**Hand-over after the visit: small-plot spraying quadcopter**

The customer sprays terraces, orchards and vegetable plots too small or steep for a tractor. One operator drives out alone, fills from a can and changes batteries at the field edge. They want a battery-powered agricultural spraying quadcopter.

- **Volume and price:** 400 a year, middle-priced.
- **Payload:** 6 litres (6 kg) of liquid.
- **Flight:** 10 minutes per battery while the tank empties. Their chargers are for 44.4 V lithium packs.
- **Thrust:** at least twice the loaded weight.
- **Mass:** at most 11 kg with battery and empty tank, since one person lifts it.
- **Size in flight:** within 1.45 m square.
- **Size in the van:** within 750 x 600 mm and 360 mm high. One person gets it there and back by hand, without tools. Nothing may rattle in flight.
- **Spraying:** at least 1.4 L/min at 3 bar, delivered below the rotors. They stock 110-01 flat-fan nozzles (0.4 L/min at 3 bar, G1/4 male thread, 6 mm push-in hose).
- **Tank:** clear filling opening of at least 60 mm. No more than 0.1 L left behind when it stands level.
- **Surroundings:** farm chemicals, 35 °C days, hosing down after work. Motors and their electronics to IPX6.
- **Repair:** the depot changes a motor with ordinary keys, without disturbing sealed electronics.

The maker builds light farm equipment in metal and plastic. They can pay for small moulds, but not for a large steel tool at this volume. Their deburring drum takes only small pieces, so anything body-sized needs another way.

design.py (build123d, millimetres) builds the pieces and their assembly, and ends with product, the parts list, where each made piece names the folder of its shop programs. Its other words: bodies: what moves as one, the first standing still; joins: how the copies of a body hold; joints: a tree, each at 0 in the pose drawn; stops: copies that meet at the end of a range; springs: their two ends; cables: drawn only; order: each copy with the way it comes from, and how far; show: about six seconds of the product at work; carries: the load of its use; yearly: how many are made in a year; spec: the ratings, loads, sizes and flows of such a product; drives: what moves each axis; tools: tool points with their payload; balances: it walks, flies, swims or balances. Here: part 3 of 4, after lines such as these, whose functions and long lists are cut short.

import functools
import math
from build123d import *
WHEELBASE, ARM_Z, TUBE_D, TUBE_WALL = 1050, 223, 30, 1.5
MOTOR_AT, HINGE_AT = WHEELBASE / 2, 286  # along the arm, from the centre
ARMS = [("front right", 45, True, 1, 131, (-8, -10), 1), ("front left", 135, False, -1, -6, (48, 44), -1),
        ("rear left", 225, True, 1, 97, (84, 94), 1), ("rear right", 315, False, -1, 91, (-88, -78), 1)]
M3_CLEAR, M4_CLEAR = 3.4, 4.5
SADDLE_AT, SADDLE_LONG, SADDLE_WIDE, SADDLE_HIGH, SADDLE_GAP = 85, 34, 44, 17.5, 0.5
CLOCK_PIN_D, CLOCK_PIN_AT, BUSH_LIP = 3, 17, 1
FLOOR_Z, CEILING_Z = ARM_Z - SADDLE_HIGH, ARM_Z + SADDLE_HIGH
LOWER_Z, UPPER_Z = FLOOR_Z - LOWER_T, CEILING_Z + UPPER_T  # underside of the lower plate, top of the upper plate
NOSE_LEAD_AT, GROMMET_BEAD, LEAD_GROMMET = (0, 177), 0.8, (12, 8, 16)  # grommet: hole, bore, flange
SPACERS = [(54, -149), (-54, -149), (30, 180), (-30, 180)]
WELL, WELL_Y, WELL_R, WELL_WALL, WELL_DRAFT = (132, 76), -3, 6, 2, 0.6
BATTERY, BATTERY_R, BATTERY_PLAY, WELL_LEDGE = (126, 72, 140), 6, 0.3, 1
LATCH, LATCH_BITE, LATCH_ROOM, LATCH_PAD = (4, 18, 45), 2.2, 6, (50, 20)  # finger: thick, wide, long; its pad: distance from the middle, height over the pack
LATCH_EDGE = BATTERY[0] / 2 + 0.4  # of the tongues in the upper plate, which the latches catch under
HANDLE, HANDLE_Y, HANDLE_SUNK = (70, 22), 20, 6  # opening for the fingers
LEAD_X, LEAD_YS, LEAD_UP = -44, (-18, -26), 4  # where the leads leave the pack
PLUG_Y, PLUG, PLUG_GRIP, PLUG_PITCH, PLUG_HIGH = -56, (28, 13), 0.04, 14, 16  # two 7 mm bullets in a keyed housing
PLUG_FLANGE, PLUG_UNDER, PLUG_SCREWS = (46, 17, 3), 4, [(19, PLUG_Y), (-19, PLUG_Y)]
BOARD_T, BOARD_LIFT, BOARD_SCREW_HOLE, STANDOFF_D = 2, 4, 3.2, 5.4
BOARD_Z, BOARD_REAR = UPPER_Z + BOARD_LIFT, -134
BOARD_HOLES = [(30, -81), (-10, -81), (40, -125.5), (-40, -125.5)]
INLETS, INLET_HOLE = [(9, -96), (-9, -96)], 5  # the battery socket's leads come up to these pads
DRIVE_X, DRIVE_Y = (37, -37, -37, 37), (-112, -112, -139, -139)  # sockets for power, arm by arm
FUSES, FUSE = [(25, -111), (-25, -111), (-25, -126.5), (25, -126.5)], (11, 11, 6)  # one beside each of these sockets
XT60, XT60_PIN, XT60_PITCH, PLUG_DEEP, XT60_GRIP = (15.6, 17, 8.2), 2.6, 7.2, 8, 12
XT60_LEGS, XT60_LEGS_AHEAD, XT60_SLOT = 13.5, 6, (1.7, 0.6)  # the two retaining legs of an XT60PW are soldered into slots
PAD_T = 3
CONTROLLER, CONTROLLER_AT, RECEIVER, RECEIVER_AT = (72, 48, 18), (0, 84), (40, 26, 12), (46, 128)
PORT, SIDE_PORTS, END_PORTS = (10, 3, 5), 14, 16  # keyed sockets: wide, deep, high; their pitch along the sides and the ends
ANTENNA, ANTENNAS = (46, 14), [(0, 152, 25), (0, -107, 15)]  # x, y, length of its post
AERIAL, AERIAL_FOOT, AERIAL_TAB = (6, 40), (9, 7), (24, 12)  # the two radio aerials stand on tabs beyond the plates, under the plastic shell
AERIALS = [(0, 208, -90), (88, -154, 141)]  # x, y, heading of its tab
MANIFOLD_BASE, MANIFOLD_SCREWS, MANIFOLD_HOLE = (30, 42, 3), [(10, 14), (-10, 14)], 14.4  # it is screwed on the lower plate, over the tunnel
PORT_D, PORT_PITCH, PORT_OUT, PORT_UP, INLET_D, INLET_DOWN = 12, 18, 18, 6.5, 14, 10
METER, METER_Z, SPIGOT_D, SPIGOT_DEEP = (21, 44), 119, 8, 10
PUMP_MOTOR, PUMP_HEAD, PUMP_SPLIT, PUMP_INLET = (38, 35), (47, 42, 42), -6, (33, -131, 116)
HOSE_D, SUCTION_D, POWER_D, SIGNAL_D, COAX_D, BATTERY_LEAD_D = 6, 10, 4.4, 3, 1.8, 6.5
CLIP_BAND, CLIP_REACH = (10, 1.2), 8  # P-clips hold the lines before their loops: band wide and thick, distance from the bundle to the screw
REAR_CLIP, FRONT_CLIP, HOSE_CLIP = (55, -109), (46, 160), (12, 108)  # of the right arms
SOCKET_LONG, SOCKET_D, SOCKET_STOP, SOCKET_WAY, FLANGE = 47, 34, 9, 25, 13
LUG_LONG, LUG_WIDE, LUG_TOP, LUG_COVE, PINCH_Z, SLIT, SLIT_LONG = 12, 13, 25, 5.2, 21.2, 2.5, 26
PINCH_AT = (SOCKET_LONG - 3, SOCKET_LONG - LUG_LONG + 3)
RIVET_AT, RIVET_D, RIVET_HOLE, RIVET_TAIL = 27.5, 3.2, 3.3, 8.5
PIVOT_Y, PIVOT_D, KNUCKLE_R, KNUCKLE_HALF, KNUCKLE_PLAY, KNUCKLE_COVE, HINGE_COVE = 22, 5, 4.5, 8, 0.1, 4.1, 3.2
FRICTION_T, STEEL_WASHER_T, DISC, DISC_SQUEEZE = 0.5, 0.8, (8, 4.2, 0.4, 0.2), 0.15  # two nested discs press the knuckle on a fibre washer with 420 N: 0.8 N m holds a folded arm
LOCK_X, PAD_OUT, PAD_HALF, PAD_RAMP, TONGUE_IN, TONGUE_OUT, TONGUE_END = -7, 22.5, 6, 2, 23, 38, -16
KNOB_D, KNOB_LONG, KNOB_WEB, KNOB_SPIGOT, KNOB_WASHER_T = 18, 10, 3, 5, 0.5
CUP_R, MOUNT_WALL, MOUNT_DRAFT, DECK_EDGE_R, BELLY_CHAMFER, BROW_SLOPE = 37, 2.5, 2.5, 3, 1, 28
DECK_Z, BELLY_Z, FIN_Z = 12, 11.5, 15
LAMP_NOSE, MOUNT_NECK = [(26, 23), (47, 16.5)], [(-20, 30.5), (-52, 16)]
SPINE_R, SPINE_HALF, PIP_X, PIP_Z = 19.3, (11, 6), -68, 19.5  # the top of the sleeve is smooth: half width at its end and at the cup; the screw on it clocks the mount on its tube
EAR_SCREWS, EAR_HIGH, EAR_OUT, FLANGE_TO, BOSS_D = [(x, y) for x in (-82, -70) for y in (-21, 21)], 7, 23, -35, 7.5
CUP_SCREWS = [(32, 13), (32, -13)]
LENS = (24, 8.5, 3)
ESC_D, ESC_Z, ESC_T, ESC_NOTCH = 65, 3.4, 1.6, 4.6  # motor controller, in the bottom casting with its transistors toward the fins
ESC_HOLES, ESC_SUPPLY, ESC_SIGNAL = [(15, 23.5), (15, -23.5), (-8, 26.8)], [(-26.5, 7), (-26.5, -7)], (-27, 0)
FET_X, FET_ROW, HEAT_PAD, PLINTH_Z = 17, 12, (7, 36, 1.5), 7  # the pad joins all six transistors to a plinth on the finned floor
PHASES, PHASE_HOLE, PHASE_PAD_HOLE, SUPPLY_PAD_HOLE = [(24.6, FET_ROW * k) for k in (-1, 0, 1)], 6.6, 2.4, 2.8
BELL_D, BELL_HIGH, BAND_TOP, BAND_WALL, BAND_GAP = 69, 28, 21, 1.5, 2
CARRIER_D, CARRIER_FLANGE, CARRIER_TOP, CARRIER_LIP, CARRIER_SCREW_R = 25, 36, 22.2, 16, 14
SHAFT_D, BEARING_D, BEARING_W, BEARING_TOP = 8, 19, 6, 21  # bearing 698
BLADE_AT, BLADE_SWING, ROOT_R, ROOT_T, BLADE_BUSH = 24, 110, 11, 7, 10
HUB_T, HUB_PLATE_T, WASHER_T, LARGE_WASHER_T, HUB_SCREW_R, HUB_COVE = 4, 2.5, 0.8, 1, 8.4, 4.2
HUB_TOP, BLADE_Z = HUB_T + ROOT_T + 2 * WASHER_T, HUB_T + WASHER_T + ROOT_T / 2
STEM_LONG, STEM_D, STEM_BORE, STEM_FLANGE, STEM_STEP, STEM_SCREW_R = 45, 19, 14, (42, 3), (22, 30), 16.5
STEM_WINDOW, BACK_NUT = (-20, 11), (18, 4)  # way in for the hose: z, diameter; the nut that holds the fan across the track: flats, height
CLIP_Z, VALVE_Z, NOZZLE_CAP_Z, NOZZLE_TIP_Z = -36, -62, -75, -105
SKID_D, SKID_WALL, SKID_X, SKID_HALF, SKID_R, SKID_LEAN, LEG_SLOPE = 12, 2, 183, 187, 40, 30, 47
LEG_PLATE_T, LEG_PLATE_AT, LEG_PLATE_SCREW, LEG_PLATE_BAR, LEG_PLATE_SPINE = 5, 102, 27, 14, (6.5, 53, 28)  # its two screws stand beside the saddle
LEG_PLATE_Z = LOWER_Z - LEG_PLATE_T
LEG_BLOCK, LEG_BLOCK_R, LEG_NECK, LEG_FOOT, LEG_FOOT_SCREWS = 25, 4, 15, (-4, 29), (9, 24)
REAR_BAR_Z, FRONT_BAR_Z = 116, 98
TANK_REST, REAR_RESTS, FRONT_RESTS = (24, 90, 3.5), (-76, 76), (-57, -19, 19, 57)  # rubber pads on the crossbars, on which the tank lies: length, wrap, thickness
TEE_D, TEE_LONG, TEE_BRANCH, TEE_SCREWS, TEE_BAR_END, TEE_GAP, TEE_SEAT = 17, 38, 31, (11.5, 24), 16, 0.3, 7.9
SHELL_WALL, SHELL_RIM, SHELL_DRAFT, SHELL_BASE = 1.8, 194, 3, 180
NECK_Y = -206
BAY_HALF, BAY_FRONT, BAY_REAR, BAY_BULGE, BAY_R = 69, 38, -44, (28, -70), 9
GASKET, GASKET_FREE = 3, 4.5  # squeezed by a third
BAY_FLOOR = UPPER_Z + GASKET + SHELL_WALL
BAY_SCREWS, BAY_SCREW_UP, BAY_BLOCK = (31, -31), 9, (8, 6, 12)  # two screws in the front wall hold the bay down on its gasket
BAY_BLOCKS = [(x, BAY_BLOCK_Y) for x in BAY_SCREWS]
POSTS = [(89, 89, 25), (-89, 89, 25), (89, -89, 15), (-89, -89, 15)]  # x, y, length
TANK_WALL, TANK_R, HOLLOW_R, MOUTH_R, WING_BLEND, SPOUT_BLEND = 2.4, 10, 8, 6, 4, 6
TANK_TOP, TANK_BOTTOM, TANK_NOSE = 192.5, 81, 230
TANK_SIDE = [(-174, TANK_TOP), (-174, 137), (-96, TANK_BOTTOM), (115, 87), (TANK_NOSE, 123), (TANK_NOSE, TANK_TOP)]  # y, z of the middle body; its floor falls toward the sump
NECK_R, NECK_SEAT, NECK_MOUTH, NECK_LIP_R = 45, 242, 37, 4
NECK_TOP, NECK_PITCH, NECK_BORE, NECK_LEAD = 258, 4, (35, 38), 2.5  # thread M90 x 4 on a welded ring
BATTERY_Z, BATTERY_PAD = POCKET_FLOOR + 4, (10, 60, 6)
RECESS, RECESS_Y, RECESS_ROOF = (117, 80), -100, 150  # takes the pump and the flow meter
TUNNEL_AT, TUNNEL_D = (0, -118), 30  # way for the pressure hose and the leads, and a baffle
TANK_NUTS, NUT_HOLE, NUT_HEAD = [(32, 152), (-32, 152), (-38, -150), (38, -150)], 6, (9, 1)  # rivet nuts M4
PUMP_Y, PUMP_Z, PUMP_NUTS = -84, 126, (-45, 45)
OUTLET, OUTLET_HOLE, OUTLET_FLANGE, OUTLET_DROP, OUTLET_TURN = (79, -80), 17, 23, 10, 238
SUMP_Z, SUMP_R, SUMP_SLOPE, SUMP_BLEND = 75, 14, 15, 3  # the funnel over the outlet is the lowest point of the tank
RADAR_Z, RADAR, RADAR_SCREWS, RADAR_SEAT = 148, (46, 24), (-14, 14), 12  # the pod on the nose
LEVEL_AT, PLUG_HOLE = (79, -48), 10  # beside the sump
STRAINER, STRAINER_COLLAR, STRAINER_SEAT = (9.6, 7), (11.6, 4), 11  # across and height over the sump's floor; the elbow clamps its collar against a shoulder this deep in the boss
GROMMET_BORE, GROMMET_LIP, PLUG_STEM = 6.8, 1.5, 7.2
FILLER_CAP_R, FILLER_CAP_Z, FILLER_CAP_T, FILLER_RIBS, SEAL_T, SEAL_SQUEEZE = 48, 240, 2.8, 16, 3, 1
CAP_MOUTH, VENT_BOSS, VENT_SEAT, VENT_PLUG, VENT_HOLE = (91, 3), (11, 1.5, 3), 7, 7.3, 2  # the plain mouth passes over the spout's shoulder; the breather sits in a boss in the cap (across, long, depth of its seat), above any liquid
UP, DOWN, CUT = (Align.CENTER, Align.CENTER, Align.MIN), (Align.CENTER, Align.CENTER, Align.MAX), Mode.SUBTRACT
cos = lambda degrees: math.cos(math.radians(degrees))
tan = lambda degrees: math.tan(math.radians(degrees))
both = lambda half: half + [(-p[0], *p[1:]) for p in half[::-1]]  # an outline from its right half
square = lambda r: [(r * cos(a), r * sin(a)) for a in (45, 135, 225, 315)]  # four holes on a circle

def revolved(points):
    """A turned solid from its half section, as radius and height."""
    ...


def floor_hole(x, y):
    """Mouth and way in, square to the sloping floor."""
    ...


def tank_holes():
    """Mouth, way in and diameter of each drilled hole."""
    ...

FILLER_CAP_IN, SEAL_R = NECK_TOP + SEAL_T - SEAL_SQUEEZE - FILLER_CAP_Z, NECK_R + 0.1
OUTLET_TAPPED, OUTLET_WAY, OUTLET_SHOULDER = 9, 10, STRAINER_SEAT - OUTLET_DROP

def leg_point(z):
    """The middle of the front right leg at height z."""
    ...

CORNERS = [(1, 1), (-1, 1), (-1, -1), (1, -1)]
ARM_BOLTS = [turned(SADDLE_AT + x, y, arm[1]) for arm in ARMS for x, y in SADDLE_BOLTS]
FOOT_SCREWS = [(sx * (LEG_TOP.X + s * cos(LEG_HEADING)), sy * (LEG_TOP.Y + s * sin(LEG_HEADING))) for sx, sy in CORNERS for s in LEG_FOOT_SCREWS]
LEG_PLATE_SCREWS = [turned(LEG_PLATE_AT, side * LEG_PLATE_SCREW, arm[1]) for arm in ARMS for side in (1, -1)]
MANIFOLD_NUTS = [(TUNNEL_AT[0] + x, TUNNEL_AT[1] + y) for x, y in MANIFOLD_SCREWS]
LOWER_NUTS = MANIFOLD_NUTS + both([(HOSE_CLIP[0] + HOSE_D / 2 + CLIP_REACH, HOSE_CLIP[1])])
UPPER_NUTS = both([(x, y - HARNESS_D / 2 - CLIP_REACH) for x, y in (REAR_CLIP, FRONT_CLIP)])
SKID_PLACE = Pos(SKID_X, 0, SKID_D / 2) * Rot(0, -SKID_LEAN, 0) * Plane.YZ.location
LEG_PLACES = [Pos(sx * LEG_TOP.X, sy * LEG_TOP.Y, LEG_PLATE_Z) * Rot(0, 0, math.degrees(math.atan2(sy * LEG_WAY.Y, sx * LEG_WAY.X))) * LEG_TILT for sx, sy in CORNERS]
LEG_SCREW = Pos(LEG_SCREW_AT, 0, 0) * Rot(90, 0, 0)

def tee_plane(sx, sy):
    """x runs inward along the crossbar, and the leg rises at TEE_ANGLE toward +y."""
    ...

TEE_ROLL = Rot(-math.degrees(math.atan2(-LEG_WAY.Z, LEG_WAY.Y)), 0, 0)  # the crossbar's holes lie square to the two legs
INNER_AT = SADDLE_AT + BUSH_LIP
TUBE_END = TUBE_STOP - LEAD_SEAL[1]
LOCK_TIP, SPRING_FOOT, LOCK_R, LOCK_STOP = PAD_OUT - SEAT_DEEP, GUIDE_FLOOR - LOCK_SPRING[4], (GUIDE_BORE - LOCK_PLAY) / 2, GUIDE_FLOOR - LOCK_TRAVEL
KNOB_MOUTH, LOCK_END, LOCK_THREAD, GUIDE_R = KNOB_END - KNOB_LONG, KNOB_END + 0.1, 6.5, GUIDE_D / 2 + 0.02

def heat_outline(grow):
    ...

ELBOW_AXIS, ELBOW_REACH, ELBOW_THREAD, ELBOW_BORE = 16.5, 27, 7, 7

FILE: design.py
def make_strainer():
    """A thimble on a collar, which stands on the end of the elbow and comes out with it."""
    (r, bore), (collar, thick) = (STRAINER[0] / 2, ELBOW_BORE / 2), STRAINER_COLLAR
    floor = thick + TANK_WALL - OUTLET_SHOULDER
    top = floor + STRAINER[1]
    with BuildPart() as strainer:
        add(revolved([(bore, 0), (collar / 2, 0), (collar / 2, thick), (r, thick), (r, top - 0.5), (r - 0.5, top), (0, top), (0, top - 1), (bore, top - 1)]))
        with Locations((0, 0, floor - 0.5)), PolarLocations(r, 6):
            Box(4, 3, STRAINER[1] - 0.5, align=UP, mode=CUT)
    return strainer.part


PUMP_END, PUMP_FOOT = PUMP_SPLIT - PUMP_MOTOR[1], RECESS_ROOF - NUT_HEAD[1] - PUMP_Z


def make_pump():
    """About its shaft: motor toward -x, valve head toward +x, inlet from below, outlet upward into the flow meter."""
    inlet, outlet = Vector(PUMP_INLET) - Vector(0, PUMP_Y, PUMP_Z), Vector(TUNNEL_AT[0], TUNNEL_AT[1] - PUMP_Y, METER_Z - 6 - PUMP_Z)
    with BuildPart() as pump:
        with Locations((PUMP_SPLIT, 0)):
            Box(*PUMP_HEAD, align=(Align.MIN, Align.CENTER, Align.CENTER))
        fillet(pump.edges().filter_by(Axis.X), 8)
        with Locations(Plane.YZ.offset(PUMP_END)):
            Cylinder(PUMP_MOTOR[0] / 2, PUMP_MOTOR[1], align=UP)
        with BuildSketch(Plane.XY.offset(PUMP_FOOT)):
            SlotCenterToCenter(PUMP_NUTS[1] - PUMP_NUTS[0], 12)
            with Locations(*[(x, 0) for x in PUMP_NUTS]):
                Circle(M4_CLEAR / 2, mode=CUT)
        extrude(amount=-3)
        bends = [(Plane((inlet.X, inlet.Y, 0), z_dir=(0, 0, -1)), -inlet.Z), (Plane(outlet, z_dir=(0, 0, 1)), METER_Z - PUMP_Z - outlet.Z)]
        with Locations(bends[1][0]):
            Cylinder(SPIGOT_D / 2, bends[1][1] + SPIGOT_DEEP, align=UP)
        for radii, mode in (((7, 5.5), Mode.ADD), ((3.5, 2.6), CUT)):
            for (bend, long), r in zip(bends, radii):
                with Locations(bend.origin):
                    Sphere(r, mode=mode)
                    Cylinder(r - 0.05, -bend.origin.Y - (0 if mode == CUT else 10), rotation=(-90, 0, 0), align=UP, mode=mode)
                with Locations(bend):
                    Cylinder(r - 0.1, long + (SPIGOT_DEEP if mode == CUT else 0), align=UP, mode=mode)
        with Locations(inlet):
            Cylinder(SUCTION_D / 2 + 0.1, 8, align=UP, mode=CUT)
        with Locations(Plane.YZ.offset(-4)):
            Cylinder(14, PUMP_HEAD[0] - 6, align=UP, mode=CUT)  # diaphragm chamber
        with Locations(Plane.YZ.offset(PUMP_END + 3)):
            add(revolved([(0, 0), (2.55, 0), (2.55, 3), (12.4, 3), (12.4, 25), (2.55, 25), (2.55, 30), (0, 30)]), mode=CUT)
    return pump.part


def make_pump_rotor():
    with BuildPart() as rotor:
        with Locations(Plane.YZ.offset(PUMP_END + 3)):
            add(revolved([(0, 0.05), (2.5, 0.05), (2.5, 4), (12, 4), (12, 24), (2.5, 24), (2.5, 29.95), (0, 29.95)]))
    return rotor.part


def make_flow_meter():
    """It stands on the pump's spigot, with its upper end in the tunnel. Its lower collet is where the tank is parted from the frame."""
    r, high, socket, deep = METER[0] / 2, METER[1], SPIGOT_D / 2, SPIGOT_DEEP
    return revolved([(socket, 0), (7, 0), (7, 10), (r, 12), (r, high - 12), (7, high - 10), (7, high), (socket + 0.05, high), (socket + 0.05, high - deep), (2.6, high - deep), (2.6, deep), (socket, deep)])


def push_in(d, tube, long):
    """A port along z, with its release ring and the socket for its tube."""
    bore, floor = tube / 2 + 0.05, long - SPIGOT_DEEP
    return revolved([(0, 0), (d / 2, 0), (d / 2, long - 2), (bore + 1.2, long - 2), (bore + 1.2, long - 1), (d / 2 - 0.5, long - 1), (d / 2 - 0.5, long), (bore, long), (bore, floor), (0, floor)])


def make_manifold():
    """Its inlet faces down through the plate; two ports face each side, in the open at the rear edge of the frame."""
    rows = [(0, y, PORT_UP) for y in (0, -PORT_PITCH)]
    ports, inlet, spine = [Plane(at, z_dir=(side, 0, 0)) for at in rows for side in (1, -1)], Plane((0, 0, PORT_UP), z_dir=(0, 0, -1)), Plane(rows[0], z_dir=(0, -1, 0))
    with BuildPart() as block:
        with BuildSketch():
            with Locations((0, -2)):
                RectangleRounded(*MANIFOLD_BASE[:2], 4)
            with Locations(*MANIFOLD_SCREWS):
                Circle(M4_CLEAR / 2, mode=CUT)
            Circle(SPIGOT_D / 2, mode=CUT)
        extrude(amount=MANIFOLD_BASE[2])
        with Locations(*ports):
            add(push_in(PORT_D, HOSE_D, PORT_OUT))
        with Locations(inlet):
            add(push_in(INLET_D, SPIGOT_D, PORT_UP + INLET_DOWN))
        with Locations(spine):
            Cylinder(5, PORT_PITCH, align=UP)
            Cylinder(2.4, PORT_PITCH, align=UP, mode=CUT)
        with Locations(*ports, inlet):
            Cylinder(2.5, SPIGOT_DEEP, align=UP, mode=CUT)
    return block.part


def make_grommet():
    """Its bead springs out behind the tank's wall."""
    r, bore, wall = PLUG_HOLE / 2 + 0.1, GROMMET_BORE / 2, TANK_WALL + 0.3
    return revolved([(bore, GROMMET_LIP), (7.5, GROMMET_LIP), (7.5, 0), (r, 0), (r, -wall), (r + 0.5, -wall - 0.3), (r - 0.6, -wall - 3), (bore, -wall - 3)])


def make_level_switch():
    r = PLUG_STEM / 2
    return revolved([(0, 8), (6, 8), (8, 3), (8, GROMMET_LIP), (r, GROMMET_LIP), (r, -7), (0.5, -11), (0, -11)])


def make_vent_valve():
    r, long = VENT_PLUG / 2, VENT_BOSS[2] - 0.2
    return revolved([(1.5, 3.5), (7, 3.5), (8, 2.5), (8, 0), (r, 0), (r, 0.5 - long), (r - 0.5, -long), (1.5, -long)])


# ================================================================ Electric units, bought
def case(size, r):
    with BuildPart() as box:
        Box(*size, align=UP)
        fillet(box.edges().filter_by(Axis.Z), r)
        chamfer(box.faces().sort_by(Axis.Z)[-1].edges(), 1)
    return box.part


def make_battery():
    """A latch finger on each side catches under the upper plate. One hand pinches their pads above the bay's rim, and the other lifts by the handle."""
    (thick, wide, long), (pad, high) = LATCH, LATCH_PAD
    half, top, catch = BATTERY[0] / 2, BATTERY[2], CEILING_Z - BATTERY_Z
    root, tip = catch - long, LATCH_EDGE + LATCH_BITE
    finger = [(half, root - 1), (half, catch - 9), (tip, catch - 1), (tip, catch), (half, catch), (half, top + 3), (half - 3, top + 6), (pad, top + 6), (pad, top + high), (pad - thick, top + high),
              (pad - thick, top + 2), (half - thick, top + 2), (half - thick, root - 1)]
    with BuildPart() as pack:
        Box(*BATTERY, align=UP)
        fillet(pack.edges(), BATTERY_R)
        with Locations((half, 0, root), (-half, 0, root)):
            Box(2 * (thick + LATCH_ROOM), wide + 2, top, align=UP, mode=CUT)  # room behind the fingers
        with BuildSketch(Plane.XZ):
            for s in (1, -1):
                Polygon(*[(s * x, z) for x, z in finger], align=None)
        extrude(amount=wide / 2, both=True)
        with BuildSketch(Plane.XZ.offset(-HANDLE_Y)):
            with Locations((0, top - HANDLE_SUNK + HANDLE[1] / 2)):
                RectangleRounded(HANDLE[0] + 12, HANDLE[1] + 10, 8)
                RectangleRounded(*HANDLE, 4, mode=CUT)
        extrude(amount=6, both=True)
        with Locations((0, HANDLE_Y - 8, top)):
            Box(HANDLE[0], 38, HANDLE_SUNK, align=DOWN, mode=CUT)  # trough for the fingers
        with Locations((LEAD_X - 6, sum(LEAD_YS) / 2 - WELL_Y, top)):
            Box(12, 17, 2 * LEAD_UP + 1, align=UP)  # the leads leave from here
    return pack.part


def make_battery_socket():
    """Its flange is screwed on the upper plate, which takes the push and pull of the plug."""
    with BuildPart() as socket:
        with Locations((0, 0, -PLUG_UNDER)):
            add(case((*PLUG, PLUG_UNDER + PLUG_HIGH), 1.5))
        with BuildSketch():
            RectangleRounded(*PLUG_FLANGE[:2], 5)
            with Locations(*[(x, 0) for x, y in PLUG_SCREWS]):
                Circle(M3_CLEAR / 2, mode=CUT)
        extrude(amount=PLUG_FLANGE[2])
        with Locations((0, 0, PLUG_HIGH)):
            Box(PLUG[0] - 3, PLUG[1] - 3, PLUG_DEEP, align=DOWN, mode=CUT)
    return socket.part


def make_battery_plug():
    with BuildPart() as plug:
        add(case((*PLUG, PLUG_HIGH), 1.5))
        Box(PLUG[0] - 3 + PLUG_GRIP, PLUG[1] - 3 + PLUG_GRIP, PLUG_DEEP, align=DOWN)
    return plug.part


def make_drive_socket():
    """XT60PW, facing +y; it is fitted turned over."""
    with BuildPart() as socket:
        with Locations((0, -3, 0)):
            Box(*XT60, align=(Align.CENTER, Align.MIN, Align.MAX))
        with Locations((0, XT60[1] - 3, -XT60[2] / 2)):
            Box(XT60[0] - 2, PLUG_DEEP, XT60[2] - 2, align=(Align.CENTER, Align.MAX, Align.CENTER), mode=CUT)
        with Locations((XT60_PITCH / 2, 0), (-XT60_PITCH / 2, 0)):
            Cylinder(XT60_PIN / 2, BOARD_T + 0.5, align=UP)
        with Locations((XT60_LEGS / 2, XT60_LEGS_AHEAD), (-XT60_LEGS / 2, XT60_LEGS_AHEAD)):
            Box(XT60_SLOT[1] - 0.2, XT60_SLOT[0] - 0.5, BOARD_T + 0.5, align=UP)  # retaining legs
    return socket.part


def make_drive_plug():
    with BuildPart() as plug:
        Box(XT60[0], XT60_GRIP, XT60[2] - 0.4, align=(Align.CENTER, Align.MIN, Align.CENTER))
        chamfer(plug.edges().filter_by(Axis.Y).group_by(Axis.X)[0], 2)
        Box(XT60[0] - 2 + PLUG_GRIP, PLUG_DEEP, XT60[2] - 2 + PLUG_GRIP, align=(Align.CENTER, Align.MAX, Align.CENTER))
    return plug.part

def make_drive_fuse():
    return case(FUSE, 1.5)


def make_flight_controller():
    long, wide, high = CONTROLLER
    with BuildPart() as box:
        add(case(CONTROLLER, 4))
        with Locations((0, 0, high)), GridLocations(5, 1, 9, 1):
            Box(2.5, wide - 14, 3, mode=CUT)
        with Locations((0, 0, high / 2)), GridLocations(long, SIDE_PORTS, 2, 3):
            Box(2 * PORT[1], PORT[0], PORT[2], mode=CUT)
        with Locations((0, 0, high / 2)), GridLocations(END_PORTS, wide, 3, 2):
            Box(PORT[0], 2 * PORT[1], PORT[2], mode=CUT)
    return box.part


RECEIVER_PORT, RECEIVER_COAX = (-RECEIVER[0] / 2, 4, RECEIVER[2] / 2), [(-8, RECEIVER[1] / 2, 3), (RECEIVER[0] / 2, -4, 3)]


def make_receiver():
    with BuildPart() as box:
        add(case(RECEIVER, 3))
        with Locations(RECEIVER_PORT):
            Box(2 * PORT[1], PORT[0], PORT[2], mode=CUT)
        with Locations(*[Plane(at, z_dir=way) for at, way in zip(RECEIVER_COAX, ((0, 1, 0), (1, 0, 0)))]):
            Cylinder(1.75, 2 * PORT[1], mode=CUT)  # MMCX sockets for the aerials
    return box.part


def make_aerial():
    (whip, high), (foot, low) = AERIAL, AERIAL_FOOT
    with BuildPart() as stub:
        add(revolved([(0, -8), (1.5, -8), (1.5, 0), (foot / 2, 0), (foot / 2, low), (whip / 2, low + 3), (whip / 2, high), (0, high)]))
        fillet(stub.edges().sort_by(Axis.Z)[-1], 2)
    return stub.part


def make_antenna():
    with BuildPart() as puck:
        Cylinder(ANTENNA[0] / 2, ANTENNA[1], align=UP)
        fillet(puck.edges().sort_by(Axis.Z)[-1], 6)
        Cylinder(1.5, 6, align=DOWN)
    return puck.part


def pad(size):
    with BuildPart() as foam:
        Box(size[0] - 6, size[1] - 6, PAD_T, align=UP)
    return foam.part


def make_controller_pad(): return pad(CONTROLLER)
def make_receiver_pad(): return pad(RECEIVER)


def make_heat_pad():
    with BuildPart() as sheet:
        extrude(heat_outline(0), amount=HEAT_PAD[2])
    return sheet.part


def make_tank_rest():
    """As it lies round its crossbar, which runs along z."""
    long, wrap, thick = TANK_REST
    with BuildPart() as rest:
        with BuildSketch(Plane.XZ.rotated((0, 0, -wrap / 2))):
            with Locations((SKID_D / 2 + thick / 2, 0)):
                Rectangle(thick, long)
        revolve(axis=Axis.Z, revolution_arc=wrap)
    return rest.part


def make_battery_pad():
    """Squeezed by a third, it holds the battery up against its latches."""
    with BuildPart() as strip:
        Box(*BATTERY_PAD, align=UP)
    return strip.part


def make_radar():
    r, deep = RADAR[0] / 2, RADAR[1]
    with BuildPart() as pod:
        add(revolved([(0, 0), (r - 4, 0), (r, 3), (r, deep), (0, deep)]))
        fillet(pod.edges().sort_by(Axis.Z)[-1], 8)
        with Locations((0, 0, deep)):
            Cylinder(5, 2, mode=CUT)  # camera window
        with Locations(*[(x, 0, RADAR_SEAT) for x in RADAR_SCREWS]):
            Cylinder(M4_CLEAR / 2, deep, align=DOWN, mode=CUT)
            Cylinder(3.8, deep, align=UP, mode=CUT)
    return pod.part


LAMP = (28, 12, 27)


def make_status_lamp():
    """Its clip springs over the crossbar, which lies along x."""
    with BuildPart() as lamp:
        with Locations((0, 0, -SKID_D / 2 - 1)):
            Box(*LAMP, align=DOWN)
        fillet(lamp.edges(), 2)
        Cylinder(SKID_D / 2 + 2.2, LAMP[0] - 6, rotation=(0, 90, 0))
        Cylinder(SKID_D / 2, LAMP[0], rotation=(0, 90, 0), mode=CUT)
        Box(LAMP[0], SKID_D - 1.6, SKID_D, align=UP, mode=CUT)
    return lamp.part


# ================================================================ Where the copies lie
OVER = Rot(180, 0, 0)
at_each = lambda frames, *places: [frame * place for frame in frames for place in places]
spots = lambda points, z, turn=Location(): [Pos(p[0], p[1], z) * turn for p in points]
facing = lambda at, way: Plane(at, z_dir=way).location

ARM = [Rot(0, 0, arm[1]) * Pos(0, 0, ARM_Z) for arm in ARMS]
SADDLE = at_each(ARM, Pos(SADDLE_AT, 0, 0))
HINGE = [frame * Pos(HINGE_AT, 0, 0) * Rot(180 * arm[2], 0, 0) for frame, arm in zip(ARM, ARMS)]
KNUCKLE = at_each(HINGE, Pos(0, PIVOT_Y, 0))
MOUNT = at_each(ARM, Pos(MOTOR_AT, 0, 0))
MOTOR, BELLY = at_each(MOUNT, Pos(0, 0, DECK_Z)), at_each(MOUNT, OVER)
ROTOR = [frame * Rot(0, 0, arm[4] - arm[1]) for frame, arm in zip(MOTOR, ARMS)]
HUB = at_each(ROTOR, Pos(0, 0, BELL_HIGH))
PIVOT = at_each(HUB, Pos(BLADE_AT, 0, 0), Rot(0, 0, 180) * Pos(BLADE_AT, 0, 0))
FOLDS = [fold for arm in ARMS for fold in arm[5]]
BLADES = [frame * Pos(0, 0, BLADE_Z) * Rot(0, 0, fold) for frame, fold in zip(PIVOT, FOLDS)]
STEM = at_each(MOUNT, Pos(0, 0, -FIN_Z))
NOZZLE = [frame * Pos(0, 0, -STEM_LONG) * Rot(0, 0, 90 - 90 * arm[6] - arm[1]) for frame, arm in zip(STEM, ARMS)]
CLIPS = [frame * Pos(0, 0, CLIP_Z) * Rot(0, 0, 180 * (cos(arm[1]) > 0) - arm[1]) for frame, arm in zip(STEM, ARMS)]
LOCKS = at_each(HINGE, Pos(LOCK_X, 0, 0) * Rot(90, 0, 0))
BEARINGS = at_each(MOTOR, Pos(0, 0, BEARING_TOP - BEARING_W), Location())
TEES = [tee_plane(*corner).location for corner in CORNERS]
BOSS = Pos(*OUTLET, SUMP_Z)
ELBOW = BOSS * Pos(0, 0, -OUTLET_DROP) * Rot(0, 0, OUTLET_TURN) * OVER
PUMP = Pos(0, PUMP_Y, PUMP_Z)
NOSE = Plane((0, TANK_NOSE, RADAR_Z), x_dir=(1, 0, 0), z_dir=(0, 1, 0)).location * Pos(0, 0, NUT_HEAD[1])
BOARD_TOP, DISC_Z = BOARD_Z + BOARD_T, SOCKET_D / 2 + STEEL_WASHER_T
OUTLETS = [Pos(x, y, BOARD_TOP) * Rot(0, 0, -math.copysign(90, x)) * Rot(0, 180, 0) for x, y in zip(DRIVE_X, DRIVE_Y)]
BAY_SEAT = BAY_FRONT + (UPPER_Z + BAY_SCREW_UP - 3 - BAY_FLOOR) * tan(SHELL_DRAFT)


def rests(xs, start, end, bar):
    """On a crossbar, each facing the slope of the tank from start to end."""
    start, end, bar = (Vector(0, *p) for p in (start, end, bar))
    slope = (end - start).normalized()
    foot = start + slope * (bar - start).dot(slope)
    return [Plane(bar + Vector(x, 0, 0), x_dir=foot - bar, z_dir=(1, 0, 0)).location for x in xs]


REAR_BAR, FRONT_BAR = (-leg_point(REAR_BAR_Z).Y, REAR_BAR_Z), (leg_point(FRONT_BAR_Z).Y, FRONT_BAR_Z)

# Screws, by what they hold
FOOT_BOLTS, LEG_PLATE_BOLTS = spots(FOOT_SCREWS, LOWER_Z), spots(LEG_PLATE_SCREWS, FLOOR_Z)
LEG_BOLTS = at_each(LEG_PLACES, LEG_SCREW * Pos(0, 0, LEG_BLOCK / 2))
TEE_BOLTS = at_each(TEES, *spots([(x, 0) for x in TEE_SCREWS], TEE_SEAT))
TEE_NUTS = at_each(TEE_BOLTS, Pos(0, 0, -2 * TEE_SEAT) * OVER)
FLOOR_BOLTS = spots(ARM_BOLTS + SPACERS, LOWER_Z, OVER)
SADDLE_TOP_BOLTS, SPACER_TOP_BOLTS = spots(ARM_BOLTS, UPPER_Z), spots(SPACERS, UPPER_Z)
TANK_BOLTS, RADAR_BOLTS = spots(TANK_NUTS, FLOOR_Z), [NOSE * Pos(x, 0, RADAR_SEAT) for x in RADAR_SCREWS]
PUMP_BOLTS = spots([(x, PUMP_Y) for x in PUMP_NUTS], PUMP_Z + PUMP_FOOT - 3, OVER)
POST_BOLTS, BLOCK_BOLTS, BOARD_BOLTS = spots(POSTS + ANTENNAS, CEILING_Z, OVER), spots(BAY_BLOCKS, CEILING_Z, OVER), spots(BOARD_HOLES, BOARD_TOP)
PLUG_BOLTS, PLUG_NUTS = spots(PLUG_SCREWS, UPPER_Z + PLUG_FLANGE[2]), spots(PLUG_SCREWS, CEILING_Z, OVER)
MANIFOLD_BOLTS, AERIAL_NUTS = spots(MANIFOLD_NUTS, FLOOR_Z + MANIFOLD_BASE[2]), spots(AERIALS, LOWER_Z, OVER)
HOSE_CLIP_BOLTS, HARNESS_CLIP_BOLTS = spots(LOWER_NUTS[len(MANIFOLD_NUTS):], FLOOR_Z + 2 * CLIP_BAND[1]), spots(UPPER_NUTS, CEILING_Z - 2 * CLIP_BAND[1], OVER)
LOWER_CLINCH, UPPER_CLINCH = spots(LOWER_NUTS, LOWER_Z, OVER), spots(UPPER_NUTS, UPPER_Z)
SHELL_BOLTS = [Pos(x, y, UPPER_Z + post + SHELL_WALL) for x, y, post in POSTS]
PINCH_BOLTS = at_each(HINGE, *[facing((way * x, -LUG_WIDE / 2, PINCH_Z), (0, -1, 0)) for way in (-1, 1) for x in PINCH_AT])
RIVETS = at_each(HINGE, *[facing((way * RIVET_AT, side * SOCKET_D / 2, 0), (0, side, 0)) for way in (-1, 1) for side in (1, -1)])
EAR_BOLTS, PIP_BOLTS = at_each(MOUNT, *spots(EAR_SCREWS, EAR_HIGH)), at_each(MOUNT, Pos(PIP_X, 0, PIP_Z))
CUP_BOLTS = at_each(MOUNT, *spots(CUP_SCREWS, -BELLY_Z, OVER))
CARRIER_BOLTS = at_each(MOUNT, *spots(square(CARRIER_SCREW_R), DECK_Z - MOUNT_WALL, OVER))
ESC_BOLTS = at_each(BELLY, *spots(ESC_HOLES, ESC_Z, OVER))
STEM_BOLTS = at_each(STEM, *spots(square(STEM_SCREW_R), -STEM_FLANGE[1], OVER))
HUB_BOLTS = at_each(HUB, *spots(square(HUB_SCREW_R), HUB_TOP + HUB_PLATE_T))
BLADE_BOLTS = at_each(PIVOT, Pos(0, 0, HUB_TOP + HUB_PLATE_T + LARGE_WASHER_T))

HERE, LEVEL = [Location()], [facing(*floor_hole(*LEVEL_AT)) * OVER]
PLACES = {
    "Lower plate": [Pos(0, 0, LOWER_Z)], "Upper plate": [Pos(0, 0, CEILING_Z)], "Battery well": [Pos(0, 0, FLOOR_Z)], "Bay gasket": [Pos(0, 0, UPPER_Z + (GASKET - GASKET_FREE) / 2)], "Shell": HERE,
    "Lower saddle": at_each(SADDLE, OVER), "Upper saddle": SADDLE, "Clock pin": at_each(SADDLE, Pos(CLOCK_PIN_AT, 0, -SADDLE_HIGH)), "Frame spacer": spots(SPACERS, FLOOR_Z),
    "Long post": spots(POSTS[:2] + ANTENNAS[:1], UPPER_Z), "Short post": spots(POSTS[2:] + ANTENNAS[1:], UPPER_Z), "Board post": spots(BOARD_HOLES, CEILING_Z), "Bay block": spots(BAY_BLOCKS, UPPER_Z),
    "Upper grommet": spots([NOSE_LEAD_AT, *INLETS], CEILING_Z), "Lower grommet": spots([NOSE_LEAD_AT], LOWER_Z), "Clinch nut": LOWER_CLINCH + UPPER_CLINCH,
    "Harness clip": spots(both([REAR_CLIP, FRONT_CLIP]), CEILING_Z, Rot(0, 0, -90) * OVER), "Hose clip": [Pos(x, y, FLOOR_Z) * Rot(0, 0, 180 * (x < 0)) for x, y in both([HOSE_CLIP])],
    "Skid": [SKID_PLACE, Rot(0, 0, 180) * SKID_PLACE], "Leg socket": LEG_PLACES,
    "Leg plate": [Rot(0, 0, arm[1]) * Pos(LEG_PLATE_AT, 0, LEG_PLATE_Z + LEG_PLATE_T * (k % 2)) * Rot(180 * (k % 2), 0, 0) for k, arm in enumerate(ARMS)],
    "Front crossbar": [Pos(0, *FRONT_BAR) * TEE_ROLL], "Rear crossbar": [Pos(0, *REAR_BAR) * TEE_ROLL.inverse()],
    "Tee left": TEES, "Tee right": at_each(TEES, OVER), "Nut": TEE_NUTS + PLUG_NUTS + AERIAL_NUTS, "Status lamp": [Pos(0, *REAR_BAR)],
    "Tank": HERE, "Filler neck": [Pos(0, NECK_Y, NECK_SEAT)], "Filler cap": [Pos(0, NECK_Y, FILLER_CAP_Z)], "Cap seal": [Pos(0, NECK_Y, NECK_TOP - SEAL_SQUEEZE)], "Outlet boss": [BOSS],
    "Strainer": [BOSS * Pos(0, 0, OUTLET_SHOULDER - STRAINER_COLLAR[1])], "Tank rest": rests(REAR_RESTS, *TANK_SIDE[1:3], REAR_BAR) + rests(FRONT_RESTS, *TANK_SIDE[3:5], FRONT_BAR),
    "Rivet nut": [facing(at, -Vector(way)) for at, way, d in tank_holes() if d == NUT_HOLE], "Tank spacer": spots(TANK_NUTS, TANK_TOP + NUT_HEAD[1]),
    "Elbow body": [ELBOW], "Elbow collar": [ELBOW], "Pump": [PUMP], "Pump rotor": [PUMP], "Flow meter": [Pos(*TUNNEL_AT, METER_Z)], "Manifold": [Pos(*TUNNEL_AT, FLOOR_Z)],
    "Grommet": LEVEL, "Level switch": at_each(LEVEL, Location()), "Vent valve": [Pos(0, NECK_Y, FILLER_CAP_Z + FILLER_CAP_IN - VENT_BOSS[1]) * OVER], "Radar": [NOSE],
    "Power board": [Pos(0, 0, BOARD_Z)], "Battery socket": [Pos(0, PLUG_Y, UPPER_Z)], "Battery plug": [Pos(0, PLUG_Y, UPPER_Z + PLUG_HIGH)],
    "Battery": [Pos(0, WELL_Y, BATTERY_Z)], "Battery pad": spots([(45, WELL_Y), (-45, WELL_Y)], BATTERY_Z - BATTERY_PAD[2]),
    "Drive socket": OUTLETS, "Drive plug": at_each(OUTLETS, Pos(0, XT60[1] - 3, -XT60[2] / 2)), "Drive fuse": spots(FUSES, BOARD_TOP),
    "Controller pad": [Pos(*CONTROLLER_AT, UPPER_Z)], "Flight controller": [Pos(*CONTROLLER_AT, UPPER_Z + PAD_T)], "Receiver pad": [Pos(*RECEIVER_AT, UPPER_Z)], "Receiver": [Pos(*RECEIVER_AT, UPPER_Z + PAD_T)],
    "Antenna": [Pos(x, y, UPPER_Z + post) for x, y, post in ANTENNAS], "Aerial": spots(AERIALS, FLOOR_Z),
    "Inner arm": at_each(ARM, Pos(INNER_AT, 0, 0)), "Tube bush": at_each(ARM, Pos(INNER_AT, 0, 0) * Rot(0, -90, 0)),
    "Inner socket": HINGE, "Outer socket": HINGE, "Hinge liner": at_each(HINGE, Rot(0, -90, 0), Rot(0, 90, 0)),
    "Pivot pin": KNUCKLE, "Friction washer": at_each(KNUCKLE, Pos(0, 0, KNUCKLE_HALF)), "Steel washer": at_each(KNUCKLE, Pos(0, 0, SOCKET_D / 2)),
    "Disc spring": at_each(KNUCKLE, Pos(0, 0, DISC_Z), Pos(0, 0, DISC_Z + DISC[2])), "Pivot nut": at_each(KNUCKLE, Pos(0, 0, DISC_Z + 2 * DISC[2] + DISC[3] - DISC_SQUEEZE)),
    "Lock pin": LOCKS, "Lock guide": LOCKS, "Lock knob": LOCKS, "Lock spring": at_each(LOCKS, Pos(0, 0, SPRING_FOOT)),
    "Knob washer": at_each(LOCKS, Pos(0, 0, LOCK_END)), "Knob screw": at_each(LOCKS, Pos(0, 0, LOCK_END + KNOB_WASHER_T)),
    "Blind rivet": RIVETS, "Outer arm": at_each(ARM, Pos(HINGE_AT + SOCKET_STOP, 0, 0)),
    "Mount top": MOUNT, "Mount bottom": BELLY, "Lamp lens": at_each(BELLY, Plane.YZ.offset(LAMP_NOSE[1][0] - LENS[2]).location), "Lead seal": at_each(BELLY, Plane.YZ.offset(TUBE_END).location),
    "Motor controller": at_each(BELLY, Pos(0, 0, ESC_Z)), "Phase socket": at_each(BELLY, *spots(PHASES, ESC_Z, OVER)), "Heat pad": at_each(BELLY, Pos(FET_X, 0, PLINTH_Z - HEAT_PAD[2])), "Potting": BELLY,
    "Stator carrier": MOTOR, "Stator core": MOTOR, "Stator winding": MOTOR, "Stator terminal": MOTOR, "Bearing outer ring": BEARINGS, "Bearing inner ring": BEARINGS, "Bearing spacer": at_each(MOTOR, Pos(0, 0, BEARING_W)),
    "Motor shaft": ROTOR, "Bell cap": ROTOR, "Magnet ring": ROTOR, "Circlip": at_each(ROTOR, Pos(0, 0, -0.8)),
    "Hub": HUB, "Hub plate": at_each(HUB, Pos(0, 0, HUB_TOP)), "Blade washer": at_each(PIVOT, Pos(0, 0, HUB_T), Pos(0, 0, HUB_TOP - WASHER_T)), "Large washer": at_each(PIVOT, Pos(0, 0, HUB_TOP + HUB_PLATE_T)),
    "Blade anticlockwise": [at for k, at in enumerate(BLADES) if ARMS[k // 2][3] > 0], "Blade clockwise": [at for k, at in enumerate(BLADES) if ARMS[k // 2][3] < 0],
    "Blade bush": at_each(BLADES, Pos(0, 0, -ROOT_T / 2)),
    "Nozzle stem": STEM, "Stem clip": CLIPS, "Nozzle body": NOZZLE, "Nozzle cap": NOZZLE, "Nozzle tip": NOZZLE, "Back nut": at_each(NOZZLE, Pos(0, 0, -BACK_NUT[1])),
    "Screw M3x8": ESC_BOLTS + STEM_BOLTS + FLOOR_BOLTS + SPACER_TOP_BOLTS, "Screw M3x10": PLUG_BOLTS, "Screw M3x12": PINCH_BOLTS + EAR_BOLTS,
    "Screw M3x20": CUP_BOLTS + HUB_BOLTS + TEE_BOLTS, "Screw M3x25": LEG_BOLTS, "Screw M3x30": SADDLE_TOP_BOLTS,
    "Screw M4x10": BLADE_BOLTS + LEG_PLATE_BOLTS, "Screw M4x14": PUMP_BOLTS, "Screw M4x25": TANK_BOLTS + RADAR_BOLTS,
    "Button screw M3x6": BOARD_BOLTS + BLOCK_BOLTS + PIP_BOLTS, "Button screw M3x8": POST_BOLTS + SHELL_BOLTS + CARRIER_BOLTS,
    "Button screw M4x8": MANIFOLD_BOLTS + HOSE_CLIP_BOLTS + HARNESS_CLIP_BOLTS, "Button screw M4x14": FOOT_BOLTS,
    "Bay screw": [facing((x, BAY_SEAT, UPPER_Z + BAY_SCREW_UP), (0, -1, 0)) for x in BAY_SCREWS]}

if __name__ == "__main__":
    built = {piece: globals()["make_" + piece.lower().replace(" ", "_")]() for piece in PLACES}
    assembly = Compound(children=[
        *[at * built["Lower plate"] for at in PLACES["Lower plate"]],  # Lower plate
        *[at * built["Upper plate"] for at in PLACES["Upper plate"]],  # Upper plate
        *[at * built["Battery well"] for at in PLACES["Battery well"]],  # Battery well
        *[at * built["Bay gasket"] for at in PLACES["Bay gasket"]],  # Bay gasket
        *[at * built["Shell"] for at in PLACES["Shell"]],  # Shell
        *[at * built["Lower saddle"] for at in PLACES["Lower saddle"]],  # Lower saddle
        *[at * built["Upper saddle"] for at in PLACES["Upper saddle"]],  # Upper saddle
        *[at * built["Clock pin"] for at in PLACES["Clock pin"]],  # Clock pin
        *[at * built["Frame spacer"] for at in PLACES["Frame spacer"]],  # Frame spacer
        *[at * built["Long post"] for at in PLACES["Long post"]],  # Long post
        *[at * built["Short post"] for at in PLACES["Short post"]],  # Short post
        *[at * built["Board post"] for at in PLACES["Board post"]],  # Board post
        *[at * built["Bay block"] for at in PLACES["Bay block"]],  # Bay block
        *[at * built["Upper grommet"] for at in PLACES["Upper grommet"]],  # Upper grommet
        *[at * built["Lower grommet"] for at in PLACES["Lower grommet"]],  # Lower grommet
        *[at * built["Clinch nut"] for at in PLACES["Clinch nut"]],  # Clinch nut
        *[at * built["Harness clip"] for at in PLACES["Harness clip"]],  # Harness clip
        *[at * built["Hose clip"] for at in PLACES["Hose clip"]],  # Hose clip
        *[at * built["Skid"] for at in PLACES["Skid"]],  # Skid
        *[at * built["Leg socket"] for at in PLACES["Leg socket"]],  # Leg socket
        *[at * built["Leg plate"] for at in PLACES["Leg plate"]],  # Leg plate
        *[at * built["Front crossbar"] for at in PLACES["Front crossbar"]],  # Front crossbar
        *[at * built["Rear crossbar"] for at in PLACES["Rear crossbar"]],  # Rear crossbar
        *[at * built["Tee left"] for at in PLACES["Tee left"]],  # Tee left
        *[at * built["Tee right"] for at in PLACES["Tee right"]],  # Tee right
        *[at * built["Nut"] for at in PLACES["Nut"]],  # Nut
        *[at * built["Status lamp"] for at in PLACES["Status lamp"]],  # Status lamp
        *[at * built["Tank"] for at in PLACES["Tank"]],  # Tank
        *[at * built["Filler neck"] for at in PLACES["Filler neck"]],  # Filler neck
        *[at * built["Filler cap"] for at in PLACES["Filler cap"]],  # Filler cap
        *[at * built["Cap seal"] for at in PLACES["Cap seal"]],  # Cap seal
        *[at * built["Outlet boss"] for at in PLACES["Outlet boss"]],  # Outlet boss
        *[at * built["Strainer"] for at in PLACES["Strainer"]],  # Strainer
        *[at * built["Tank rest"] for at in PLACES["Tank rest"]],  # Tank rest
        *[at * built["Rivet nut"] for at in PLACES["Rivet nut"]],  # Rivet nut
        *[at * built["Tank spacer"] for at in PLACES["Tank spacer"]],  # Tank spacer
        *[at * built["Elbow body"] for at in PLACES["Elbow body"]],  # Elbow body
        *[at * built["Elbow collar"] for at in PLACES["Elbow collar"]],  # Elbow collar
        *[at * built["Pump"] for at in PLACES["Pump"]],  # Pump
        *[at * built["Pump rotor"] for at in PLACES["Pump rotor"]],  # Pump rotor
        *[at * built["Flow meter"] for at in PLACES["Flow meter"]],  # Flow meter
        *[at * built["Manifold"] for at in PLACES["Manifold"]],  # Manifold
        *[at * built["Grommet"] for at in PLACES["Grommet"]],  # Grommet
        *[at * built["Level switch"] for at in PLACES["Level switch"]],  # Level switch
        *[at * built["Vent valve"] for at in PLACES["Vent valve"]],  # Vent valve
        *[at * built["Radar"] for at in PLACES["Radar"]],  # Radar
        *[at * built["Power board"] for at in PLACES["Power board"]],  # Power board
        *[at * built["Battery socket"] for at in PLACES["Battery socket"]],  # Battery socket
        *[at * built["Battery plug"] for at in PLACES["Battery plug"]],  # Battery plug
        *[at * built["Battery"] for at in PLACES["Battery"]],  # Battery
        *[at * built["Battery pad"] for at in PLACES["Battery pad"]],  # Battery pad
        *[at * built["Drive socket"] for at in PLACES["Drive socket"]],  # Drive socket
        *[at * built["Drive plug"] for at in PLACES["Drive plug"]],  # Drive plug
        *[at * built["Drive fuse"] for at in PLACES["Drive fuse"]],  # Drive fuse
        *[at * built["Controller pad"] for at in PLACES["Controller pad"]],  # Controller pad
        *[at * built["Flight controller"] for at in PLACES["Flight controller"]],  # Flight controller
        *[at * built["Receiver pad"] for at in PLACES["Receiver pad"]],  # Receiver pad
        *[at * built["Receiver"] for at in PLACES["Receiver"]],  # Receiver
        *[at * built["Antenna"] for at in PLACES["Antenna"]],  # Antenna
        *[at * built["Aerial"] for at in PLACES["Aerial"]],  # Aerial
        *[at * built["Inner arm"] for at in PLACES["Inner arm"]],  # Inner arm
        *[at * built["Tube bush"] for at in PLACES["Tube bush"]],  # Tube bush
        *[at * built["Inner socket"] for at in PLACES["Inner socket"]],  # Inner socket
        *[at * built["Outer socket"] for at in PLACES["Outer socket"]],  # Outer socket
        *[at * built["Hinge liner"] for at in PLACES["Hinge liner"]],  # Hinge liner
        *[at * built["Pivot pin"] for at in PLACES["Pivot pin"]],  # Pivot pin
        *[at * built["Friction washer"] for at in PLACES["Friction washer"]],  # Friction washer
        *[at * built["Steel washer"] for at in PLACES["Steel washer"]],  # Steel washer
        *[at * built["Disc spring"] for at in PLACES["Disc spring"]],  # Disc spring
        *[at * built["Pivot nut"] for at in PLACES["Pivot nut"]],  # Pivot nut
        *[at * built["Lock pin"] for at in PLACES["Lock pin"]],  # Lock pin
        *[at * built["Lock guide"] for at in PLACES["Lock guide"]],  # Lock guide
        *[at * built["Lock knob"] for at in PLACES["Lock knob"]],  # Lock knob
        *[at * built["Lock spring"] for at in PLACES["Lock spring"]],  # Lock spring
        *[at * built["Knob washer"] for at in PLACES["Knob washer"]],  # Knob washer
        *[at * built["Knob screw"] for at in PLACES["Knob screw"]],  # Knob screw
        *[at * built["Blind rivet"] for at in PLACES["Blind rivet"]],  # Blind rivet
        *[at * built["Outer arm"] for at in PLACES["Outer arm"]],  # Outer arm
        *[at * built["Mount top"] for at in PLACES["Mount top"]],  # Mount top
        *[at * built["Mount bottom"] for at in PLACES["Mount bottom"]],  # Mount bottom
        *[at * built["Lamp lens"] for at in PLACES["Lamp lens"]],  # Lamp lens
        *[at * built["Lead seal"] for at in PLACES["Lead seal"]],  # Lead seal
        *[at * built["Motor controller"] for at in PLACES["Motor controller"]],  # Motor controller
        *[at * built["Phase socket"] for at in PLACES["Phase socket"]],  # Phase socket
        *[at * built["Heat pad"] for at in PLACES["Heat pad"]],  # Heat pad
        *[at * built["Potting"] for at in PLACES["Potting"]],  # Potting
        *[at * built["Stator carrier"] for at in PLACES["Stator carrier"]],  # Stator carrier
        *[at * built["Stator core"] for at in PLACES["Stator core"]],  # Stator core
        *[at * built["Stator winding"] for at in PLACES["Stator winding"]],  # Stator winding
        *[at * built["Stator terminal"] for at in PLACES["Stator terminal"]],  # Stator terminal
        *[at * built["Bearing outer ring"] for at in PLACES["Bearing outer ring"]],  # Bearing outer ring
        *[at * built["Bearing inner ring"] for at in PLACES["Bearing inner ring"]],  # Bearing inner ring
        *[at * built["Bearing spacer"] for at in PLACES["Bearing spacer"]],  # Bearing spacer
        *[at * built["Motor shaft"] for at in PLACES["Motor shaft"]],  # Motor shaft
        *[at * built["Bell cap"] for at in PLACES["Bell cap"]],  # Bell cap
        *[at * built["Magnet ring"] for at in PLACES["Magnet ring"]],  # Magnet ring
        *[at * built["Circlip"] for at in PLACES["Circlip"]],  # Circlip
        *[at * built["Hub"] for at in PLACES["Hub"]],  # Hub
        *[at * built["Hub plate"] for at in PLACES["Hub plate"]],  # Hub plate
        *[at * built["Blade washer"] for at in PLACES["Blade washer"]],  # Blade washer
        *[at * built["Large washer"] for at in PLACES["Large washer"]],  # Large washer
        *[at * built["Blade anticlockwise"] for at in PLACES["Blade anticlockwise"]],  # Blade anticlockwise
        *[at * built["Blade clockwise"] for at in PLACES["Blade clockwise"]],  # Blade clockwise
        *[at * built["Blade bush"] for at in PLACES["Blade bush"]],  # Blade bush
        *[at * built["Nozzle stem"] for at in PLACES["Nozzle stem"]],  # Nozzle stem
        *[at * built["Stem clip"] for at in PLACES["Stem clip"]],  # Stem clip
        *[at * built["Nozzle body"] for at in PLACES["Nozzle body"]],  # Nozzle body
        *[at * built["Nozzle cap"] for at in PLACES["Nozzle cap"]],  # Nozzle cap
        *[at * built["Nozzle tip"] for at in PLACES["Nozzle tip"]],  # Nozzle tip
        *[at * built["Back nut"] for at in PLACES["Back nut"]],  # Back nut
        *[at * built["Screw M3x8"] for at in PLACES["Screw M3x8"]],  # Screw M3x8
        *[at * built["Screw M3x10"] for at in PLACES["Screw M3x10"]],  # Screw M3x10
        *[at * built["Screw M3x12"] for at in PLACES["Screw M3x12"]],  # Screw M3x12
        *[at * built["Screw M3x20"] for at in PLACES["Screw M3x20"]],  # Screw M3x20
        *[at * built["Screw M3x25"] for at in PLACES["Screw M3x25"]],  # Screw M3x25
        *[at * built["Screw M3x30"] for at in PLACES["Screw M3x30"]],  # Screw M3x30
        *[at * built["Screw M4x10"] for at in PLACES["Screw M4x10"]],  # Screw M4x10
        *[at * built["Screw M4x14"] for at in PLACES["Screw M4x14"]],  # Screw M4x14
        *[at * built["Screw M4x25"] for at in PLACES["Screw M4x25"]],  # Screw M4x25
        *[at * built["Button screw M3x6"] for at in PLACES["Button screw M3x6"]],  # Button screw M3x6
        *[at * built["Button screw M3x8"] for at in PLACES["Button screw M3x8"]],  # Button screw M3x8
        *[at * built["Button screw M4x8"] for at in PLACES["Button screw M4x8"]],  # Button screw M4x8
        *[at * built["Button screw M4x14"] for at in PLACES["Button screw M4x14"]],  # Button screw M4x14
        *[at * built["Bay screw"] for at in PLACES["Bay screw"]],  # Bay screw
    ])


# ================================================================ The product
xyz = lambda v: [round(c, 3) + 0.0 for c in v]
point = lambda frame, *p: xyz((frame * Pos(*p)).position)
way = lambda frame, *d: xyz((frame * Pos(*d)).position - frame.position)
share = lambda items, k: items[k * len(items) // 4:(k + 1) * len(items) // 4]  # what belongs to arm or corner k
every = lambda piece: [f"{piece}-{n + 1}" for n in range(len(PLACES[piece]))]
of = lambda k, *pieces: [copy for piece in pieces for copy in share(every(piece), k)]
one = lambda k, piece: of(k, piece)[0]
named = lambda places: [f"{piece}-{n + 1}" for at in places for piece in PLACES for n, other in enumerate(PLACES[piece]) if other is at]
Z_UP, Z_DOWN = [0, 0, 1], [0, 0, -1]


def put(copies, side=None, travel=40):
    return [{"put": copies, "from": side, "travel": travel} if side else {"put": copies}]


def drive_in(places, travel=35):
    """Screws, pins and rivets, each along its own axis."""
    sides = {}
    for at in places:
        sides.setdefault(tuple(way(at, 0, 0, 1)), []).extend(named([at]))
    return [step for side, copies in sides.items() for step in put(copies, list(side), travel)]


def group(name, steps, side, travel=60):
    return [{"group": name, "steps": steps}, *put(["@" + name], side, travel)]

def arm_order(k):
    name, out, back, pull, push = ARMS[k][0], way(ARM[k], 1, 0, 0), way(ARM[k], -1, 0, 0), way(LOCKS[k], 0, 0, 1), way(LOCKS[k], 0, 0, -1)
    pinch, rivets, liners, outer, inner = share(PINCH_BOLTS, k), share(RIVETS, k), of(k, "Hinge liner"), of(k, "Bearing outer ring"), of(k, "Bearing inner ring")
    bell = put(of(k, "Bell cap")) + put(of(k, "Motor shaft"), Z_UP) + put(of(k, "Magnet ring"), Z_DOWN)
    # The shaft enters the upper bearing while the bore is open for a tube anvil under its inner ring. The lower bearing follows, under a punch on both its rings,
    # with the carrier screwed to the nest and the shaft's head on the anvil: no pressing force passes through the balls
    motor = (put(of(k, "Stator carrier")) + put([outer[0], inner[0]], Z_DOWN) + put(of(k, "Stator core", "Stator winding", "Stator terminal"), Z_UP) + group(name + " bell", bell, Z_UP)
             + put(of(k, "Bearing spacer"), Z_DOWN) + put([outer[1], inner[1]], Z_DOWN) + put(of(k, "Circlip"), Z_DOWN))
    drive = put(of(k, "Mount top")) + group(name + " motor", motor, Z_UP) + drive_in(share(CARRIER_BOLTS, k))
    belly = (put(of(k, "Mount bottom")) + put(of(k, "Lamp lens"), out) + put(of(k, "Nozzle stem"), Z_DOWN) + drive_in(share(STEM_BOLTS, k), 12) + put(of(k, "Heat pad"), Z_UP)
             + group(name + " controller", put(of(k, "Motor controller")) + put(of(k, "Phase socket"), Z_UP), Z_UP) + drive_in(share(ESC_BOLTS, k))
             + put(of(k, "Lead seal"), Z_UP) + [{"put": of(k, "Potting"), "in_place": "poured"}])
    outer_half = put(of(k, "Outer socket")) + put(of(k, "Outer arm"), out, 50) + drive_in(pinch[2:] + rivets[2:]) + put(liners[1:], back, 55)
    pivot = put(of(k, "Friction washer"), way(HINGE[k], 0, 1, 0), 15) + put(of(k, "Pivot pin"), way(HINGE[k], 0, 0, -1), 50)
    pivot += [step for copy in of(k, "Steel washer", "Disc spring", "Pivot nut") for step in put([copy], way(HINGE[k], 0, 0, 1), 15)]
    lock = put(of(k, "Lock guide")) + put(of(k, "Lock spring"), push) + put(of(k, "Lock pin"), push) + [step for copy in of(k, "Lock knob", "Knob washer", "Knob screw") for step in put([copy], pull)]
    nozzle = put(of(k, "Nozzle body", "Nozzle cap", "Nozzle tip")) + put(of(k, "Back nut"), Z_UP)
    return (put(of(k, "Inner socket")) + put(of(k, "Inner arm"), back, 50) + put(of(k, "Tube bush"), back) + drive_in(pinch[:2] + rivets[:2]) + put(liners[:1], out)
            + group(name + " outer half", outer_half, out) + pivot + group(name + " knob", lock, pull, 45)
            + group(name + " belly", belly, Z_DOWN) + group(name + " drive", drive, Z_UP) + drive_in(share(PIP_BOLTS, k) + share(EAR_BOLTS, k) + share(CUP_BOLTS, k))
            + put(of(k, "Stem clip"), Z_DOWN) + group(name + " nozzle", nozzle, Z_DOWN))


def propeller_order(k):
    washers = of(k, "Blade washer")
    steps = put(of(k, "Hub")) + put(washers[::2], Z_UP)
    for blade, bush in zip(named(share(BLADES, k)), of(k, "Blade bush")):
        steps += group(blade + " with its bush", put([blade]) + put([bush], Z_UP), Z_UP)
    steps += put(washers[1::2], Z_UP) + put(of(k, "Hub plate"), Z_UP) + put(of(k, "Large washer"), Z_UP) + drive_in(share(BLADE_BOLTS, k))
    return group(ARMS[k][0] + " propeller", steps, Z_UP) + drive_in(share(HUB_BOLTS, k))


def skid_order(n, corners):
    """With its sockets and their plates, a skid comes off by four screws that a key reaches through the upper plate."""
    leg = lambda k: put(of(k, "Leg socket"), way(LEG_PLACES[k], -1, 0, 0), 45) + drive_in([LEG_BOLTS[k]]) + put(of(k, "Leg plate"), Z_UP) + drive_in(share(FOOT_BOLTS, k))
    return put([f"Skid-{n}"]) + [step for k in corners for step in leg(k)]


def crossbar_order(bar, corners):
    """The outer halves of two tees, the bar from below, then the inner halves."""
    halves = lambda sign: [one(k, "Tee left" if sign * way(TEES[k], 0, 0, 1)[2] > 0 else "Tee right") for k in corners]
    top, under = sorted((way(TEES[corners[0]], 0, 0, s) for s in (1, -1)), key=lambda d: -d[2])
    return (put(halves(1), top, 14) + bar(under) + put(halves(-1), under, 25)
            + [step for k in corners for step in drive_in(share(TEE_BOLTS, k), 22) + drive_in(share(TEE_NUTS, k), 8)])


stick_on = lambda places: put(named(places), way(places[0], 1, 0, 0), 15)
PUMP_ORDER = put(["Pump-1", "Pump rotor-1"]) + put(["Flow meter-1"], Z_UP)  # the pressure hose stands up out of the tunnel, and the manifold is pushed onto it from above
TANK_ORDER = (put(["Tank-1"]) + put(["Filler neck-1"], Z_UP) + drive_in(PLACES["Rivet nut"] + PLACES["Grommet"], 25) + drive_in(PLACES["Level switch"], 25) + put(["Outlet boss-1"], Z_DOWN) + put(["Strainer-1"], Z_DOWN)
              + put(["Elbow body-1", "Elbow collar-1"], Z_DOWN) + group("pump", PUMP_ORDER, Z_DOWN, 100) + drive_in(PUMP_BOLTS) + drive_in(PLACES["Radar"]) + drive_in(RADAR_BOLTS) + put(every("Tank spacer"), Z_UP))
DECK_ORDER = (put(["Upper plate-1"]) + put(every("Board post"), Z_DOWN) + drive_in(UPPER_CLINCH) + put(every("Long post") + every("Short post") + every("Bay block") + every("Upper grommet") + ["Battery socket-1"], Z_UP)
              + drive_in(POST_BOLTS + BLOCK_BOLTS + PLUG_BOLTS) + drive_in(PLUG_NUTS) + group("board", put(["Power board-1"]) + put(every("Drive socket") + every("Drive fuse"), Z_UP), Z_UP) + drive_in(BOARD_BOLTS)
              + put(every("Harness clip"), Z_DOWN) + drive_in(HARNESS_CLIP_BOLTS))
ORDER = (put(["Lower plate-1"]) + drive_in(LOWER_CLINCH) + put(["Lower grommet-1"] + every("Aerial"), Z_UP) + drive_in(AERIAL_NUTS)
         + [step for k in range(4) for step in group(ARMS[k][0] + " saddle", put(of(k, "Lower saddle")) + put(of(k, "Clock pin"), Z_DOWN), Z_UP)] + put(every("Frame spacer"), Z_UP) + drive_in(FLOOR_BOLTS, 12)
         + group("right skid", skid_order(1, (0, 3)), Z_DOWN) + group("left skid", skid_order(2, (1, 2)), Z_DOWN) + drive_in(LEG_PLATE_BOLTS)
         + group("tank", TANK_ORDER, Z_DOWN, 280) + drive_in(TANK_BOLTS) + put(["Manifold-1"], Z_UP) + drive_in(MANIFOLD_BOLTS)
         + crossbar_order(lambda side: group("front bar", put(["Front crossbar-1"]) + stick_on(PLACES["Tank rest"][len(REAR_RESTS):]), side, 40), (0, 1))
         + crossbar_order(lambda side: group("rear bar", put(["Rear crossbar-1"]) + put(["Status lamp-1"], [1, 0, 0], 130) + stick_on(PLACES["Tank rest"][:len(REAR_RESTS)]), side, 40), (2, 3))
         + [step for k in range(4) for step in group(ARMS[k][0] + " arm", arm_order(k), Z_UP)] + put(every("Hose clip"), Z_UP) + drive_in(HOSE_CLIP_BOLTS)
         + put(every("Upper saddle") + ["Battery well-1"], Z_UP) + group("deck", DECK_ORDER, Z_UP) + drive_in(SADDLE_TOP_BOLTS + SPACER_TOP_BOLTS)
         + [step for k in range(4) for step in put(of(k, "Drive plug"), way(OUTLETS[k], 0, 1, 0), 12)]
         + put(["Controller pad-1", "Receiver pad-1", "Bay gasket-1"] + every("Antenna"), Z_UP) + put(["Flight controller-1"], Z_UP) + put(["Receiver-1"], Z_UP)
         + put(["Shell-1"], Z_UP, 140) + drive_in(SHELL_BOLTS) + drive_in(PLACES["Bay screw"], 12) + [step for k in range(4) for step in propeller_order(k)]
         + group("battery", put(["Battery-1"]) + put(every("Battery pad"), Z_DOWN), Z_UP, 220) + put(["Battery plug-1"], Z_UP, 60)
         + group("cap", put(["Filler cap-1"]) + put(["Cap seal-1", "Vent valve-1"], Z_DOWN), Z_UP))

BODIES, JOINTS, STOPS, DRIVES, SPRINGS = {"frame": ["Lower plate-1"]}, [], [], [], []
